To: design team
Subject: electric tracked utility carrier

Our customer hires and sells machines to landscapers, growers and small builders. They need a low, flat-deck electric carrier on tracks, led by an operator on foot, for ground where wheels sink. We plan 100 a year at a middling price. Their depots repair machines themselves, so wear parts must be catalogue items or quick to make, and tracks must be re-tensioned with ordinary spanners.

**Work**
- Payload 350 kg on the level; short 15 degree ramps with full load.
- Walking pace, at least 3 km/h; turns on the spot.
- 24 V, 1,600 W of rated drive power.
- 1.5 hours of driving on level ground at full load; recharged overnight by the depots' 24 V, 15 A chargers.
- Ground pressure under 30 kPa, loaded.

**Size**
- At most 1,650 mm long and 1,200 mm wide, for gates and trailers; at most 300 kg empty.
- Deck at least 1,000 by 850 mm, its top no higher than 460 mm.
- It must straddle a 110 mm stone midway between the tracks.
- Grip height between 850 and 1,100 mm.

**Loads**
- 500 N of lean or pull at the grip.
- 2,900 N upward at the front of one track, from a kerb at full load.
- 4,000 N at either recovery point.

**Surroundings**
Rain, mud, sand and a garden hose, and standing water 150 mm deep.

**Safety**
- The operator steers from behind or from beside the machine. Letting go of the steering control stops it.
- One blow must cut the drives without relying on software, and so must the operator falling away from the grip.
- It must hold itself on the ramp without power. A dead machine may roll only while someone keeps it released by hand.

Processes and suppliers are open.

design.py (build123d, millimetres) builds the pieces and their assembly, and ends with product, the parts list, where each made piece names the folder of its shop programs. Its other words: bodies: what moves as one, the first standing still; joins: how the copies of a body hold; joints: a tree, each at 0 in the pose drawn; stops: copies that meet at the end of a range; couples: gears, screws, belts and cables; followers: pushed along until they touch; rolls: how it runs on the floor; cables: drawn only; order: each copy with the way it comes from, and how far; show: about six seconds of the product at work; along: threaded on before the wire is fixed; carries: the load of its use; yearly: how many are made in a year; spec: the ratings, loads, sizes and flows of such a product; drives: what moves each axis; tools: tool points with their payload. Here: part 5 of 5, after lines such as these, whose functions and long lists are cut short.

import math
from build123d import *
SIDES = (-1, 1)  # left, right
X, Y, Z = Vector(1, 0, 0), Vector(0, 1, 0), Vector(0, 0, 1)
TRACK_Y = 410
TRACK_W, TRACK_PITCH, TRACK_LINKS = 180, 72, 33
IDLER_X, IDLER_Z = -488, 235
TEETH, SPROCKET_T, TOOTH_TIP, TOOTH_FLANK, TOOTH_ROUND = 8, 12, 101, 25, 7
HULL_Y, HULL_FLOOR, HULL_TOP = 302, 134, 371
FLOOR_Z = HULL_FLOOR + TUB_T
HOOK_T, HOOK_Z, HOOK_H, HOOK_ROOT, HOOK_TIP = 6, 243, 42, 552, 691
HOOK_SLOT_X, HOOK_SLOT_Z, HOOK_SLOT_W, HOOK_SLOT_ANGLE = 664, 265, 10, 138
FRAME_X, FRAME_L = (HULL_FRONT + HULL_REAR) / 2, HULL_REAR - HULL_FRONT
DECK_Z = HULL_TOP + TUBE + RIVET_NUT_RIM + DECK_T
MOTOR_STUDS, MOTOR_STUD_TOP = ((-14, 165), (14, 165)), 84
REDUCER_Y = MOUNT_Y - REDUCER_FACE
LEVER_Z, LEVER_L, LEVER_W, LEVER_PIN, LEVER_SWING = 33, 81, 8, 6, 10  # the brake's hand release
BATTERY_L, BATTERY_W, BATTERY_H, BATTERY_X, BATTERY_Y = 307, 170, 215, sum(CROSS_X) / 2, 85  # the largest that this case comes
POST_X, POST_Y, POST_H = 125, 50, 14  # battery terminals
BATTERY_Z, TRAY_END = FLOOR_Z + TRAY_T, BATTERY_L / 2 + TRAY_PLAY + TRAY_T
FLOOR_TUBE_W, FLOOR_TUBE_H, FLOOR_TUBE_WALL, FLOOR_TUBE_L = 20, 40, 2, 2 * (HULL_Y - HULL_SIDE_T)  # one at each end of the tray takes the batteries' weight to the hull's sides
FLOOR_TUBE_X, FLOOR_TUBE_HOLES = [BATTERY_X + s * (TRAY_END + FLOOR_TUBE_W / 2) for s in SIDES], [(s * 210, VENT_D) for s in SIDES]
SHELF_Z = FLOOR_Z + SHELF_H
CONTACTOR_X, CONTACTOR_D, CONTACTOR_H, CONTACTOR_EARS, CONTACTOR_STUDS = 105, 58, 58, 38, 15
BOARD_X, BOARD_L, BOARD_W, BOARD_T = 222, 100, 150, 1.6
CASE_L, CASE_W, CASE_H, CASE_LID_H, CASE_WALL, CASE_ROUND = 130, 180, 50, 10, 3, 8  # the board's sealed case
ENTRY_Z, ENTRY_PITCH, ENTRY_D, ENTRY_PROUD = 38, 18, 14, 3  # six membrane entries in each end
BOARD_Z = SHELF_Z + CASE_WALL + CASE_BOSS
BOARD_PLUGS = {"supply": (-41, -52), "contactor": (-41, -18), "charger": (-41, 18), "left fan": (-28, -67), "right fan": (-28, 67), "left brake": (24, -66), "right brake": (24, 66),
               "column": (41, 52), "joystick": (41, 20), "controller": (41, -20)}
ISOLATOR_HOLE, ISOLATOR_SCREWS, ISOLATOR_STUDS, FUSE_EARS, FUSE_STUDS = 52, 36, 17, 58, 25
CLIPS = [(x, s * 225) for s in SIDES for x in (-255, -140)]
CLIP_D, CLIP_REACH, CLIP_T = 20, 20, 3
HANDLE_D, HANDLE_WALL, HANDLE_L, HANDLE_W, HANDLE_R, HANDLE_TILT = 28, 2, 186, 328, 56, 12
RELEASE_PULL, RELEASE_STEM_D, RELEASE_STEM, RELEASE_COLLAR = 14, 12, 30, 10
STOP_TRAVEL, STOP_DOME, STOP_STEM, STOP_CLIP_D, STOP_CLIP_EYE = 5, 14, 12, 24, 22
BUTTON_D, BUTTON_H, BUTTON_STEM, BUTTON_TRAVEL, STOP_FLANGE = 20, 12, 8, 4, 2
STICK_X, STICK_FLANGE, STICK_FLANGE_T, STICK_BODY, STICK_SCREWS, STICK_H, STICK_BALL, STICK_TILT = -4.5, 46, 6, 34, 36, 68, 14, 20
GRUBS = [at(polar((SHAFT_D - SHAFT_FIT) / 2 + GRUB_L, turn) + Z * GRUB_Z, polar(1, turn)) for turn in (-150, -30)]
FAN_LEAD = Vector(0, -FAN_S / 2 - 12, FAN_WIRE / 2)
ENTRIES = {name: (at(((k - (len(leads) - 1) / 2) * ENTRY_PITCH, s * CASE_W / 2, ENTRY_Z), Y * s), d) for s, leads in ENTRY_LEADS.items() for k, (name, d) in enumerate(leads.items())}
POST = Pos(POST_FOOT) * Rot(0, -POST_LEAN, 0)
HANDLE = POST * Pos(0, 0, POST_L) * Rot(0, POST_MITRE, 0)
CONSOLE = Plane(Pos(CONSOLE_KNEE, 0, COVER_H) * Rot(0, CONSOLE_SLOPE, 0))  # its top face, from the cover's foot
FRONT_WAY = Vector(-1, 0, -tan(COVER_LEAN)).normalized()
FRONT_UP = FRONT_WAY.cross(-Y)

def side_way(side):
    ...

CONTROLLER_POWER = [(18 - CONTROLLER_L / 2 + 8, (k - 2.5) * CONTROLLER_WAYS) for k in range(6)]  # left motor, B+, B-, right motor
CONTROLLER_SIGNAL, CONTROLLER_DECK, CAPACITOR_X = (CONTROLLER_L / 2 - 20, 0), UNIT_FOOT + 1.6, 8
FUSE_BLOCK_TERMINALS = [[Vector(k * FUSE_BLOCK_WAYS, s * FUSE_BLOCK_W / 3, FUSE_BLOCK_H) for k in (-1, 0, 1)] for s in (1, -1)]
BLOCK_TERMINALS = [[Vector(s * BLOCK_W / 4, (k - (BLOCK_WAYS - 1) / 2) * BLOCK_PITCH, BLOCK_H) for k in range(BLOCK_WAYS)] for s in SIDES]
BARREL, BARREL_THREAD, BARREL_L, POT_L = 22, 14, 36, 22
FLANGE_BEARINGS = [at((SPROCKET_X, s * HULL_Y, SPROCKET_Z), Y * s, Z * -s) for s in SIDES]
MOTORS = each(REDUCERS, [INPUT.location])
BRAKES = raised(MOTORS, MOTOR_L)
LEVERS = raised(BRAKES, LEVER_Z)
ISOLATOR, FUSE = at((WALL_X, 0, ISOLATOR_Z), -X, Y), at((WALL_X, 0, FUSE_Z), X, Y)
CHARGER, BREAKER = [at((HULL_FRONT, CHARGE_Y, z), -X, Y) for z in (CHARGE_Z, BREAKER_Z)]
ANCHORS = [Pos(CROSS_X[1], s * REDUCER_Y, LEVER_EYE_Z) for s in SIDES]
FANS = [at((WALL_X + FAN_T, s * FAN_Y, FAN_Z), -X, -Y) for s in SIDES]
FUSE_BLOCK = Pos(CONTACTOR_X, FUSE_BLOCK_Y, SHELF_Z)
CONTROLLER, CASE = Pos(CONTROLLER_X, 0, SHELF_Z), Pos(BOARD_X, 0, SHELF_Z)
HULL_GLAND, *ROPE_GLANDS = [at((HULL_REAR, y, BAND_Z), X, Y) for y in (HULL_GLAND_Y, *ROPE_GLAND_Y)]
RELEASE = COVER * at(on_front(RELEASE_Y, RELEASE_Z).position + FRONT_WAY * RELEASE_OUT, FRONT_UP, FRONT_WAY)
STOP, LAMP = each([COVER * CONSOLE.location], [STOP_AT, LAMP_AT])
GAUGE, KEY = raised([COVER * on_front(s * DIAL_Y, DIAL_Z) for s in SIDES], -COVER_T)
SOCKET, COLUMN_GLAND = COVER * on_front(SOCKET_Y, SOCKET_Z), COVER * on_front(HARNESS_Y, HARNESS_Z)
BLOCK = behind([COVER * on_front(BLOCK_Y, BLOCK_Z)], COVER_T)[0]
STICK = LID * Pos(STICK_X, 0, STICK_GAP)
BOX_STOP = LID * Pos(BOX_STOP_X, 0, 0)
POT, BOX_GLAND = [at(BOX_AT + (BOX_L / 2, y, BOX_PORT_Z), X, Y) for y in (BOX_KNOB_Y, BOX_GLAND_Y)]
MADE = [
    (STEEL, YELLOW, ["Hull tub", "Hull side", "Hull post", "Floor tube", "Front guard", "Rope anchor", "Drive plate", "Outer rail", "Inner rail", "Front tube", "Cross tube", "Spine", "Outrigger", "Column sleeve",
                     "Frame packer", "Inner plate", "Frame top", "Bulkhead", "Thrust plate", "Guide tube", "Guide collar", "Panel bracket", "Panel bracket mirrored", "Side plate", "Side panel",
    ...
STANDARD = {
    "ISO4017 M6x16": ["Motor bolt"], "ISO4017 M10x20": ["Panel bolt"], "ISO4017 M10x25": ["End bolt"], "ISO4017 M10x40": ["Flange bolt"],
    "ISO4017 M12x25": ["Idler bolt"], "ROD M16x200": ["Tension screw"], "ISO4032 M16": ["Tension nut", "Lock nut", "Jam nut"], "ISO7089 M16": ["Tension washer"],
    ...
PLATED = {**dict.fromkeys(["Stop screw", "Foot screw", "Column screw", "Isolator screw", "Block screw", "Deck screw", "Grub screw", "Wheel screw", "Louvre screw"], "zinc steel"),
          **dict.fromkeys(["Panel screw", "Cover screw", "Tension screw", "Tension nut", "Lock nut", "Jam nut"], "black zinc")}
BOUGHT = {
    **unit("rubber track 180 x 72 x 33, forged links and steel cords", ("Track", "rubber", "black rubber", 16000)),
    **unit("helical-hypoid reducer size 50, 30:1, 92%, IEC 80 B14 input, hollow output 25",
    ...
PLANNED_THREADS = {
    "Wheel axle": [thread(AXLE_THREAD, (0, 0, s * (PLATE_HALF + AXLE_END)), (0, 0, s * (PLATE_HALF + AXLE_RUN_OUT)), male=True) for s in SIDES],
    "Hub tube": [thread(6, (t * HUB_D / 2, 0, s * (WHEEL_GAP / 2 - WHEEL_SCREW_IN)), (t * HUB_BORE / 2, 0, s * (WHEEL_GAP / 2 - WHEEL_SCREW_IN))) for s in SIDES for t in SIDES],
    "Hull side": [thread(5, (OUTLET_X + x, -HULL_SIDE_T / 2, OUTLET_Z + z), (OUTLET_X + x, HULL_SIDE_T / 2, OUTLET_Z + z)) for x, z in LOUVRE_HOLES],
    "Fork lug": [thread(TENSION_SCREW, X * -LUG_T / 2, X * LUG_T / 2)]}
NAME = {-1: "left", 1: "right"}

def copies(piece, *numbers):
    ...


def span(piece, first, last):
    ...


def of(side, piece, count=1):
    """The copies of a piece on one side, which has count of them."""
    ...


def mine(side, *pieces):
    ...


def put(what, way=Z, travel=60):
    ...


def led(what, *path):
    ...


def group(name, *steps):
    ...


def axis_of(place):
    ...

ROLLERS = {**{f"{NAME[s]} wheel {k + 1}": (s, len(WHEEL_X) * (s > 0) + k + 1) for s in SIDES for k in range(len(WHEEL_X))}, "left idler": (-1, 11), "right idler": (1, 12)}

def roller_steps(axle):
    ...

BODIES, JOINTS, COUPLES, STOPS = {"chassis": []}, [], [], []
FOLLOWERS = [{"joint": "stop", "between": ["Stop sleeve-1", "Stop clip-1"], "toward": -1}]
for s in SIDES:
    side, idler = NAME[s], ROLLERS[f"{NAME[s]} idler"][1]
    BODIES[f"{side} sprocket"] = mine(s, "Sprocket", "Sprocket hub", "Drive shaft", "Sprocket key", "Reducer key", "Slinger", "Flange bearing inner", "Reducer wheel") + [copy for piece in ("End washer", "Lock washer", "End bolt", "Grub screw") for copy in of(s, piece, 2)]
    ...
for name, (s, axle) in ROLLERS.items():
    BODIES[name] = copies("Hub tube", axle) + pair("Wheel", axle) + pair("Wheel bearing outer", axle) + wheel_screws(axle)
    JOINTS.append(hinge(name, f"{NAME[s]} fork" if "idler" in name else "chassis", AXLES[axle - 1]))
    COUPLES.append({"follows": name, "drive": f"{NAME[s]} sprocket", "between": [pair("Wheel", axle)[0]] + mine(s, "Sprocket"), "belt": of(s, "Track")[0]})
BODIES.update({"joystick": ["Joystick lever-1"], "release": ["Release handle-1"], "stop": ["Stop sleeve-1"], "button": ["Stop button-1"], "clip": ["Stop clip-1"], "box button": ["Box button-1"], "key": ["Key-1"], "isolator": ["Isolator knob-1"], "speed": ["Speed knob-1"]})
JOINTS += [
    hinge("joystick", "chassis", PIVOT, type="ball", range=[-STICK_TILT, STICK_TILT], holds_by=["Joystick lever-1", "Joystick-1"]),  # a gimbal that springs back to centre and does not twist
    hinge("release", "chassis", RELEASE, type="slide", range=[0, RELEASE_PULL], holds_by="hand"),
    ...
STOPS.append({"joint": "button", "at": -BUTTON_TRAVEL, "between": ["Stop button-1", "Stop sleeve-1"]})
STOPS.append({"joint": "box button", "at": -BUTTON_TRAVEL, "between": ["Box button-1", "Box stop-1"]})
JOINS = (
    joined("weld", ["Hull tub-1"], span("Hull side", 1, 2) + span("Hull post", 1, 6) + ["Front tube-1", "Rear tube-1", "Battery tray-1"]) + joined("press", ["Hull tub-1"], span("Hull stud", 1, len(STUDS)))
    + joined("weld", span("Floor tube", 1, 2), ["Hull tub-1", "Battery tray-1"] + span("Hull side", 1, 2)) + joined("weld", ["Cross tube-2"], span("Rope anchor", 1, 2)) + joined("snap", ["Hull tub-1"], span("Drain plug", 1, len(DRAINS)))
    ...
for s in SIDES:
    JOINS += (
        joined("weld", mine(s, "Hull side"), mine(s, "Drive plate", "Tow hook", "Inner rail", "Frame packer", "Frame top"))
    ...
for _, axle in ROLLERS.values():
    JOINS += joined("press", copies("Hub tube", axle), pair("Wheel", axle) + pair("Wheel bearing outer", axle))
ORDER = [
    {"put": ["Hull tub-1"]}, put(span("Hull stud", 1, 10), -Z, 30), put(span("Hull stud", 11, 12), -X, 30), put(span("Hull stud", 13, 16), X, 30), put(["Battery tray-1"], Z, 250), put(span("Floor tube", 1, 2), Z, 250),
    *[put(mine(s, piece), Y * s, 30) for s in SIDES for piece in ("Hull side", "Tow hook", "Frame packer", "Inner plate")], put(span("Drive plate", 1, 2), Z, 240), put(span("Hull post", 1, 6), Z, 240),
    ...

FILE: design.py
for s in SIDES:
    side, out, idler = NAME[s], Y * s, ROLLERS[f"{NAME[s]} idler"][1]
    wheels = [name for name, (k, _) in ROLLERS.items() if k == s and "wheel" in name]
    outer, inner = slice(s > 0, None, 2), slice(s < 0, None, 2)
    ORDER += [
        group(f"{side} drive", {"put": mine(s, "Reducer case", "Reducer wheel", "Reducer pinion")}, put(mine(s, "Reducer mount"), out), put(of(s, "Mount screw", 4), out), put(mine(s, "Shaft seal"), out),
              put(mine(s, "Motor stator", "Motor rotor"), -X), led(of(s, "Motor bolt", 4), X * 17), put(mine(s, "Brake body", "Brake plate", "Brake disc", "Brake leads", "Brake lever", "Brake dust ring", "Brake cap"), -X), put(of(s, "Brake screw", 3), -X, 70)),
        led([f"@{side} drive"], out * -30, Z * 30, X * 15, Z * 270),
        put(mine(s, "Flange bearing housing", "Flange bearing outer", "Flange bearing inner"), out, 240), put(of(s, "Flange bolt", 4), out, 260),
        group(f"{side} shaft", {"put": mine(s, "Drive shaft")}, put(mine(s, "Slinger"), -out, 200), put(mine(s, "Sprocket key"), Z, 20)), put([f"@{side} shaft"], out, 380),
        led(mine(s, "Reducer key"), out * -70, Z * 220), *[led(of(s, piece, 2)[:1], out * -30, Z * 240) for piece in ("End washer", "Lock washer", "End bolt")],
        *[led([grub], axis_of(FLANGE_BEARINGS[s > 0] * place) * 25, out * 200) for grub, place in zip(of(s, "Grub screw", 2), GRUBS)],
        group(f"{side} sprocket", {"put": mine(s, "Sprocket hub")}, put(mine(s, "Sprocket"), -out)), put([f"@{side} sprocket"], out, 160),
        *[put(of(s, piece, 2)[1:], out, 130) for piece in ("End washer", "Lock washer", "End bolt")],
        put(mine(s, "Louvre"), out, 240), put(of(s, "Louvre screw", 4), out, 240),
        put(of(s, "Guide bush", 2)[:1], -X, 300), led(of(s, "Guide bush", 2)[1:], X * 40, -Z * 190), led(mine(s, "Grease nipple"), out * 15, -Z * 190),
        put(of(s, "Skid", 2), out, 200), put(of(s, "Skid screw", 6), -Z, 200),
        group(f"{side} idler", *roller_steps(idler)),
        group(f"{side} fork", {"put": mine(s, "Fork bridge")}, *[put([arm], Y * t) for t, arm in zip(SIDES, of(s, "Fork arm", 2))], put(mine(s, "Slider", "Fork lug"), X),
              *[put(mine(s, piece), X, 250) for piece in ("Tension screw", "Jam nut", "Tension nut", "Tension washer")],
              put([f"@{side} idler"], -X, 120), *[put([copy], Y * t) for piece in ("Idler washer", "Idler bolt") for t, copy in zip(SIDES, of(s, piece, 2))]),
        put([f"@{side} fork"], -X, 470), put(mine(s, "Stop screw"), -Z, 150), *[led([copy], X * 40, -Z * 150) for copy in (f"Tension washer-{3 + (s > 0)}", *mine(s, "Lock nut"))],
        *[step for name in wheels for step in (group(name, *roller_steps(ROLLERS[name][1])), put([f"@{name}"], -Z, 100))],
        put(of(s, "Axle washer", 10)[inner], -out, 30), put(of(s, "Axle nut", 10)[inner], -out, 30),
        {"put": mine(s, "Track"), "in_place": "wound"},
        put(mine(s, "Side plate"), out), put(of(s, "Axle washer", 10)[outer], out), put(of(s, "Axle nut", 10)[outer], out),
        put(mine(s, "Side panel"), out), put(of(s, "Panel washer", 4) + of(s, "Panel screw", 4), out), put(of(s, "Panel bolt", 4), out)]
ORDER += [
    put(span("Cable clip", 1, 4), Z, 300), led(["Fuse holder-1"], X * 50, Z * 180), led(span("Stud washer", 11, 12), X * 50, Z * 180), led(span("Stud nut", 11, 12), X * 50, Z * 180),
    led(["Isolator-1"], X * 50, Z * 130), put(["Isolator knob-1", "Charge socket-1", "Charge breaker-1"] + span("Isolator screw", 1, 2), -X),
    *[step for s in SIDES for step in (led(mine(s, "Fan frame", "Fan rotor"), X * 45, Z * 190), put(mine(s, "Fan filter", "Filter mat"), -X), put(of(s, "Fan screw", 4), -X))],
    led(span("Panel nut", 5, 6), X * 50, Z * 180), put(["Front guard-1"], -X), put(span("Stud washer", 13, 16), -X), put(span("Stud nut", 13, 16), -X),
    *[put(of(s, "Battery"), Z, 300) for s in SIDES],
    group("strap", {"put": ["Battery strap-1"]}, put(["Battery pad-1"], -Z, 230)), put(["@strap"], Z, 300), put(span("Stud washer", 5, 10), Z, 300), put(span("Stud nut", 5, 10), Z, 300),
    group("post", {"put": ["Column foot-1"]}, put(span("Column cheek", 1, 2), X), put(["Post-1"], X), put(["Handle-1", "Post cap-1"], axis_of(POST), 60),
          *[step for s in SIDES for step in (
              group(f"{NAME[s]} front", {"put": [f"Column front {NAME[s]}-1"]}, put(of(s, "Cover nut", 2), -side_way(s), 20)), put([f"@{NAME[s]} front"], Y * s, 100))],
          put(["Release bracket-1"], FRONT_WAY)),
    put(["@post"], X), put(span("Foot screw", 1, 2) + span("Column screw", 1, 2), X, 110), led(["Foot backing-1"], -X * 60, -Y * 80, Z * 80), led(span("Column washer", 1, 4), -X * 60, Z * 80), led(span("Column nut", 1, 4), -X * 60, Z * 80),
    put(copies("Gland", 1, 4, 5), X, 70), led(copies("Gland nut", 1, 5, 6), -X * 50, Z * 80),
    put(["Terminal block-1"], -FRONT_WAY), put(["Joystick socket-1", "Gland-3"] + span("Block screw", 1, 2), FRONT_WAY, 30), put(span("Gland nut", 3, 4), -FRONT_WAY, 50),
    put(["Release guide-1", "Release handle-1"], FRONT_UP), put(["Panel nut-8"], -FRONT_UP, 40),
    group("console", {"put": ["Console-1"]}, led(span("Cover nut", 5, 6), FRONT_WAY * -10, -Z * 40), put(["Stop switch-1", "Stop sleeve-1", "Stop button-1", "Stop clip-1"], CONSOLE.z_dir), put(["Lamp-1", "Lamp lens-1"], CONSOLE.z_dir), put(span("Panel nut", 1, 2), -CONSOLE.z_dir),
          put(["Battery gauge-1"], FRONT_WAY), put(["Key switch-1", "Key-1"], FRONT_WAY), led(span("Panel nut", 3, 4), FRONT_WAY * -40, -Z * 90)),
    led(["@console"], X * 45, -Z * 60, X * 250), put(span("Cover screw", 5, 6), FRONT_WAY),
    led(["Column cover-1"], -Z * 20, X * 180), *[put(of(s, piece, 2), side_way(s), 30) for s in SIDES for piece in ("Cover washer", "Cover screw")],
    led(["Board case lid-1"], Z * 55, Y * 120, Z * 90), put(span("Case screw", 1, 4), Z, 160),
    led(["Deck gasket-1"], Z * 60, -X * 100), led(["Deck-1"], Z * 60, -X * 100),
    put(span("Deck screw", 17, 18), X), put(span("Deck screw", 1, 16), Z, 30),
    group("lid", {"put": ["Joystick lid-1"]}, put(["Lid gasket-1"], -Z), put(["Joystick gasket-1"]), put(["Joystick-1", "Joystick lever-1"]), put(span("Joystick screw", 1, 4), -Z),
          put(["Box stop-1", "Box button-1"]), put(["Panel nut-9"], -Z)),
    group("box", {"put": ["Joystick box-1"]}, put(["Speed pot-1", "Speed knob-1"], X), put(["Gland-2"], X), led(["Panel nut-7"], -X * POT_L, Y * 2, Z * 50), led(["Gland nut-2"], -X * 16, -Y * 4, Z * 50), put(["@lid"]), put(span("Lid screw", 1, 4))),
    put(["@box"]), put(["Joystick plug-1"], FRONT_WAY, 30)]

# Supply: two 12 V 90 Ah blocks in series give 24 V: 85 A at the motors' rated load, and 240 A for seconds.
#   Traction rail: battery, 150 A fuse, isolator, contactor, controller, in 25 mm2. Each channel gives its motor 60 A steady and 120 A peak, in 10 mm2.
#   Every thin lead is fused at its source, in the fuse block beside the contactor, and is dead when the isolator is off.
#   Control rail: 24 V 3 A from the isolator's side of the contactor, by the block's 7.5 A fuse and a 1 mm2 lead, to the interface board and its 5 A fuse.
#   Coil rail: the control rail after the stop switch and the key switch, by the column harness and its terminal block. It feeds contactor (0.2 A), both brakes (1 A each), both fans (0.3 A each), lamp and gauge;
#     the board switches each coil's return. Striking the red button or pulling the lanyard opens the contactor and drops both brakes without software; the stop's second pole tells the processor too, in case the first is bridged.
#     The feeds of contactor, precharge and brakes first pass the joystick box's stop button: one pole takes contactor, precharge and left brake, 1.2 A at most, the other the right brake, 1 A.
#     Both return from the M12 socket straight to the board, by two cores of the column harness. The board reads both, and lets go of every coil if either is dead. With the joystick's and the pot's seven cores, 11 of the 12 pins are used.
#   Precharge: the coil rail charges the controller's 19 mF through 22 Ohm on the board and the block's 2 A fuse, with 1.1 A at most. The board reads that lead, and closes the contactor when it is within 2.5 V
#     of the battery, after about 1.3 s. If it is live before that, the contactor has welded, and the brakes stay on.
#   5 V 0.05 A from the board: its processor, and the Hall joystick and speed pot by the column harness, the M12 socket and the joystick cable. The two channels of each axis must add up to 5 V.
#   Each brake cable also brings the motor's thermistor, in series with the brake's release switch: a hot motor is cut back, and a released brake stops the drives.
#   The controller takes two speed commands and gives a fault signal by the signal cable.
#   Charge rail: socket, 20 A breaker, the block's 25 A fuse, isolator, battery, 15 A in 2.5 mm2. The charger grounds the socket's third pin, which stops the drives.
#   Heat: 620 W at rated load. The fans drive about 110 m3/h past batteries and motors and out by the louvres in the hull's sides, which keeps its air 13 K over the outside.
#   The leads' lugs, terminal boots and the plugs on the board are left out
RED, DARK = "red rubber", "black rubber"


def cable(d, finish, *points, first="chassis", last="chassis"):
    """Each point is a place, or a place and the way that the cable runs there; first and last are the bodies that hold its ends."""
    spots = [p if len(tuple(p)) == 2 else (p,) for p in points]
    bodies = [first] + ["chassis"] * (len(spots) - 2) + [last]
    return {"d": d, "finish": finish, "through": [[body, *[list(Vector(v)) for v in spot]] for body, spot in zip(bodies, spots)]}


def on(place, *point):
    return (place * Pos(*point)).position


def plug(name):
    return Vector(BOARD_X, 0, BOARD_Z + BOARD_T) + BOARD_PLUGS[name]


def from_board(lead, pins=None, aside=0):
    """From its plug out through its entry in the board's case."""
    place = CASE * ENTRIES[lead][0]
    return [(plug(pins or lead) + Y * aside, Z), (on(place, 0, 0, -CASE_WALL - 1), axis_of(place)), (on(place, 0, 0, ENTRY_PROUD + 1), axis_of(place))]


def to_board(*lead):
    return [(point, -way) for point, way in from_board(*lead)[::-1]]


def clipped(side, y=0, z=0):
    """Over the front floor tube, through the two clips of one side, and over the rear one."""
    clips = [Vector(x, at_y + side * CLIP_REACH + y, FLOOR_Z + CLIP_D / 2 + 1.5 + z) for x, at_y in CLIPS if at_y * side > 0]
    front, rear = [Vector(x, clips[0].Y, clips[0].Z + FLOOR_TUBE_H) for x in FLOOR_TUBE_X]
    return [(point, X) for point in (front, *clips, rear)]


POST_Z = BATTERY_Z + BATTERY_H + POST_H - 3
FRONT_POSTS, REAR_POSTS = [[Vector(BATTERY_X + end * POST_X, s * (BATTERY_Y - POST_Y), POST_Z) for s in SIDES] for end in SIDES]
FUSE_OUT, FUSE_IN = [on(FUSE, s * FUSE_STUDS, 0, 16 + POST_H) for s in SIDES]
FUSE_BLOCK_IN, FUSE_BLOCK_OUT = [[on(FUSE_BLOCK, *p) for p in row] for row in FUSE_BLOCK_TERMINALS]  # charge, control, precharge
ISOLATOR_OUT, ISOLATOR_IN = [on(ISOLATOR, s * ISOLATOR_STUDS, 0, -40 - POST_H) for s in SIDES]
CONTACTOR_IN, CONTACTOR_OUT = [Vector(CONTACTOR_X + s * (CONTACTOR_STUDS + 4), 0, SHELF_Z + CONTACTOR_H + POST_H - 3) for s in SIDES]
TERMINALS = [on(CONTROLLER, x, y, CONTROLLER_DECK + 22) for x, y in CONTROLLER_POWER]
CHARGE_PINS = [on(CHARGER, 0, y, -BARREL_L) for y in (-6, 0, 6)]
BREAKER_PINS = [on(BREAKER, s * 6, 0, -BARREL_L) for s in SIDES]
BLOCK_IN, BLOCK_OUT = [[on(BLOCK, *(p + Z * 3)) for p in sorted(row, key=lambda p: on(BLOCK, *p).Z)] for row in BLOCK_TERMINALS]
HARNESS = [((300, 132, 272), X), (420, 108, 300), (560, 72, 338), (on(HULL_GLAND, 0, 0, -20), X), (on(HULL_GLAND, 0, 0, 28), X),
           (760, 76, 335), (775, 86, 285), (765, 62, 254), (745, 5, 250), (712, -40, 272), (690, -52, 322), (688, -56, 395), (676, -44, 455), (656, -20, 498), (647, 12, 518),
           (on(COLUMN_GLAND, 0, 0, 26), -FRONT_WAY), (on(COLUMN_GLAND, 0, 0, -14), -FRONT_WAY), (754, 30, 565)]
CABLES = [
    cable(10, DARK, REAR_POSTS[0] + Y * 4, REAR_POSTS[1] - Y * 4),
    cable(10, RED, (FRONT_POSTS[1] - X * 4, -X), (-372, 50, 346), (-400, 58, 296), (-445, 38, 266), (FUSE_IN, -X)),
    cable(10, RED, (FUSE_OUT, X), ((-456, -25, 262), X), (-431, -19, 270), (-420, -4, 291), (-431, 11, 312), ((-456, 17, 320), -X), (ISOLATOR_IN, -X)),
    cable(10, RED, (ISOLATOR_OUT, X), (-436, -50, 312), (-428, -140, 266), (-412, -218, 202), *clipped(-1, 0, -3), (14, -210, 188), (28, -130, 218), (36, -45, 278), (CONTACTOR_IN, X)),
    cable(10, RED, (CONTACTOR_OUT, X), (220, -9, 302), (300, -9, 298), (TERMINALS[2], -Z)),
    cable(10, DARK, (FRONT_POSTS[0] - X * 4, -X), (-364, -34, 350), (-384, 0, 290), (-412, 110, 222), (-408, 208, 192), *clipped(1, -3.5, -2), (14, 206, 188), (36, 130, 222), (95, 72, 292), (190, 36, 304), (300, 10, 298), (TERMINALS[3], -Z)),
    *[cable(7, RED, (on(MOTORS[s > 0], s * 14, 3 - MOTOR_STUD_TOP, MOTOR_STUDS[0][1] - 3), X), (210, s * 220, 344), (300, s * 125, 334), (331, s * 52, 300), (TERMINALS[5 * (s > 0)], -Z)) for s in SIDES],
    *[cable(7, DARK, (on(MOTORS[s > 0], -s * 14, 3 - MOTOR_STUD_TOP, MOTOR_STUDS[0][1] - 3), X), (195, s * 190, 342), (275, s * 108, 330), (326, s * 32, 304), (TERMINALS[1 + 3 * (s > 0)], -Z)) for s in SIDES],
    *[cable(5, DARK, (on(BRAKES[s > 0], 0, -66, 22), Z), (68, s * 198, 352), (132, s * 150, 334), (222, s * 136, 288), *to_board(f"{NAME[s]} brake")) for s in SIDES],
    *[cable(3, DARK, (on(motor, 0, -65, MOTOR_STUDS[0][1] + 17), -X), (on(brake, 0, -65, 21), -X)) for motor, brake in zip(MOTORS, BRAKES)],
    *[cable(3, DARK, (on(FANS[s > 0], *FAN_LEAD), -Z), (-474, s * 158, 205), (-415, s * 230, 198), *clipped(s, -1.5, 6), (18, s * 218, 196), (95, s * 142, 202), (195, s * 128, 248), *to_board(f"{NAME[s]} fan")) for s in SIDES],
    *[cable(d, RED, (terminal, -Y), (lug.X - 2, -38, SHELF_Z + 64), (lug, -Z)) for d, terminal, lug in zip((4, 2.5, 2.5), (CONTACTOR_IN + (2, -4, 0), CONTACTOR_IN + (7, -4, 0), CONTACTOR_OUT - (4, 4, 0)), FUSE_BLOCK_IN)],
    *[cable(2.5, RED, (lug, Z), (lug.X + 22, -100, 276), (lug.X + 58, -116 - k, 268), *to_board(lead, "supply", k)) for k, lug, lead in zip((-4, 4), FUSE_BLOCK_OUT[1:], ("control", "precharge"))],
    cable(2.5, DARK, (TERMINALS[3] - (3, 0, 2), -X), (299, -20, 252), (296, -92, 252), (256, -116, 254), *to_board("ground", "supply")),
    cable(4, DARK, ((CONTACTOR_X, CONTACTOR_D / 2, SHELF_Z + 36), Y), (122, 98, 263), (156, 120, 264), *to_board("contactor")),
    cable(5, DARK, *from_board("controller"), (292, -120, 274), (350, -90, 292), (396, -24, 288), (on(CONTROLLER, *CONTROLLER_SIGNAL, CONTROLLER_DECK + 12), -Z)),
    cable(4, RED, (CHARGE_PINS[0], X), (-470, 228, 299), (BREAKER_PINS[1], -X)),
    cable(4, RED, (BREAKER_PINS[0], X), (-445, 238, 290), (-412, 248, 208), *clipped(1, 5, -2), (16, 224, 184), (42, 120, 208), (46, 10, 256), (68, -66, 284), (FUSE_BLOCK_OUT[0], -Z)),
    cable(4, DARK, (CHARGE_PINS[1], X), (-440, 200, 292), (-390, 100, 335), (-352, 8, 360), (-326, -10, 364), (FRONT_POSTS[0] + Y * 4, -Y)),
    cable(2.5, DARK, (CHARGE_PINS[2], X), (-450, 244, 254), (-414, 252, 204), *clipped(1, 3.5, 4), (18, 230, 192), (100, 146, 194), (176, 124, 244), *to_board("charger")),
    # the column harness, and the joystick's cores, which run in its jacket
    cable(7, DARK, *from_board("column"), *HARNESS, (760, 25, 700), (BLOCK_IN[4], -X)),
    cable(4, DARK, *from_board("joystick"), (266, 124, 268), *HARNESS, (757, 25, 665), (BLOCK_IN[0], -X)),
    *[cable(4, DARK, (terminal, X), (765, 12 * k, 835), (on(place, 0, 0, -BARREL_L - 15), axis_of(place)), (on(place, 0, 0, -BARREL_L), axis_of(place)))
      for k, (terminal, place) in enumerate(zip(BLOCK_OUT[5::2], (GAUGE, STOP, KEY, LAMP)))],
    cable(4, DARK, (BLOCK_OUT[0], X), (736, 46, 695), (on(SOCKET, 0, 0, -12), FRONT_WAY)),
    cable(3, DARK, (on(POT, 0, 0, -POT_L), -X), (on(STICK, STICK_BODY / 2, 0, -26), -X)),
    cable(4, DARK, (on(BOX_STOP, 0, 0, -BARREL_L), -Z), (on(BOX_STOP, 14, 0, -BARREL_L - 10), X), (on(STICK, -STICK_BODY / 2, 0, -28), X)),
    cable(5, DARK, (on(STICK, STICK_BODY / 2, 0, -18), X), (on(BOX_GLAND, 0, 0, -14), X), (on(BOX_GLAND, 0, 0, 26), X), (718, -348, 428), (704, -280, 412), (688, -238, 394), (688, -206, 374), (710, -186, 382), (714, -194, 408), (690, -208, 423),
          (660, -212, 436), (632, -195, 430), (615, -120, 417), (640, -40, 416), (672, 5, 418), (688, 42, 412), (696, 50, 345), (712, 8, 301), (706, -48, 318), (686, -68, 385),
          (674, -30, 424), (676, 15, 428), (700, 54, 412), (714, 56, 345), (728, 14, 301), (716, -52, 316), (686, -76, 390), (674, -60, 465), (672, -32, 522), (671, 8, 565), (675, 36, 605), (on(SOCKET, 0, 24, 16), Z)),
    # the brakes' Bowden cables, each with a slack bow that lets its sheath follow the lever, and the bare ends of their ropes, whose screw nipples are left out
    *[cable(5, DARK, (on(RELEASE, 0, -3 * s, RELEASE_COLLAR - RELEASE_STEM), -FRONT_UP), (on(RELEASE, 0, -3 * s, -BARREL_L - 10), -FRONT_UP), (676, 70 + 5 * s, 590), (708, 94 + 10 * s, 482), (on(place, 0, 50, 66), -Z),
            (on(place, 0, 0, 26), -X), (on(place, 0, 0, -20), -X), *run, ((140, s * REDUCER_Y, 366), -X), (on(lever, 0, -LEVER_L, -LEVER_W / 2), -X), first="release", last=f"{NAME[s]} brake lever")
      for s, place, lever, run in zip(SIDES, ROPE_GLANDS, LEVERS, ([(520, 80, 354), (390, -30, 354), (270, -180, 362)], [(560, 124, 354), (440, 66, 358), (330, 84, 362), (235, 184, 364)]))],
    *[cable(2, "stainless steel", (on(lever, 0, -LEVER_L, 0), -X), (anchor.position, -X), first=f"{NAME[s]} brake lever") for s, lever, anchor in zip(SIDES, LEVERS, ANCHORS)],
    # the lanyard, tied to the clip and wound round the handle
    cable(5, DARK, on(STOP, STOP_CLIP_EYE, 0, STOP_DOME + STOP_TRAVEL), *[on(HANDLE, *p) for p in ((110, 66, -24), (130, 138, -36), (132, 179, -18), (114, 187, 4), (76, 173, 17), (38, 138, 17), (26, 78, 6), (25, 22, -10))], on(STOP, -22, -8, 6), first="clip"),
]

product = {
    "name": "Electric tracked utility carrier",
    "yearly": 100,
    "pieces": {
        **{piece: {"folder": piece.lower().replace(" ", "_"), "material": material, "finish": finish, **({"threads": PLANNED_THREADS[piece]} if piece in PLANNED_THREADS else {})} for material, finish, pieces in MADE for piece in pieces},
        **{piece: {"bought": name, **({"finish": PLATED[piece]} if piece in PLATED else {})} for name, pieces in STANDARD.items() for piece in pieces},
        **BOUGHT},
    "bodies": BODIES,
    "joins": JOINS,
    "joints": JOINTS,
    "stops": STOPS,
    "couples": COUPLES,
    "followers": FOLLOWERS,
    "rolls": {"along": list(X), "wheels": []},  # it runs on its tracks, and no wheel touches the floor
    # 800 W at 3200 rpm is 2.4 N m, and 120 A gives 7; the reducer passes 92% of that when running and 88% from rest, and can be driven backward.
    "drives": [{"joint": f"{NAME[s]} sprocket", "by": mine(s, "Motor stator", "Motor rotor"), "rated": 66, "peak": 185, "speed": 640, "brake": True} for s in SIDES],
    "tools": [{"on": "Deck-1", "at": [FRAME_X, 0, DECK_Z], "payload_kg": 350}],
    "carries": [{"on": ["Deck-1"], "newtons": 3500}],
    "cables": CABLES,
    "order": ORDER,
    "show": [
        {"move": {"isolator": 90, "key": 90, "speed": 60}, "seconds": 0.6},
        {"move": {"joystick.tilt": STICK_TILT}, "seconds": 0.3},
        {"move": {"left sprocket": -720, "right sprocket": -720, "roll": -2 * TEETH * TRACK_PITCH}, "seconds": 2},
        {"move": {"joystick.tilt": 0, "joystick.lean": STICK_TILT}, "seconds": 0.3},
        {"move": {"left sprocket": -900, "right sprocket": -540}, "seconds": 1},
        {"move": {"joystick.tilt": -STICK_TILT, "joystick.lean": 0}, "seconds": 0.3},
        {"move": {"left sprocket": -180, "right sprocket": 180, "roll": 0}, "seconds": 2},
        {"move": {"joystick.tilt": 0, "button": -BUTTON_TRAVEL}, "seconds": 0.3}],
    "spec": {
        "grams": 234000,
        "volts": 24, "watts": 1600,
        "loads": [
            {"on": "Handle-1", "newtons": 500, "way": list(-X), "at": list(on(HANDLE, HANDLE_L, 0, 0))},  # the operator leans on it
            {"on": "Idler axle-1", "newtons": 2900, "way": list(Z), "at": [IDLER_X, -TRACK_Y, IDLER_Z]},  # a kerb, with full load
            {"on": "Tow hook-1", "newtons": 4000, "way": list(X), "at": [HOOK_SLOT_X + HOOK_SLOT_W / 2, -HULL_Y - HOOK_T / 2, HOOK_SLOT_Z]}]},  # both drives' peak pull
}
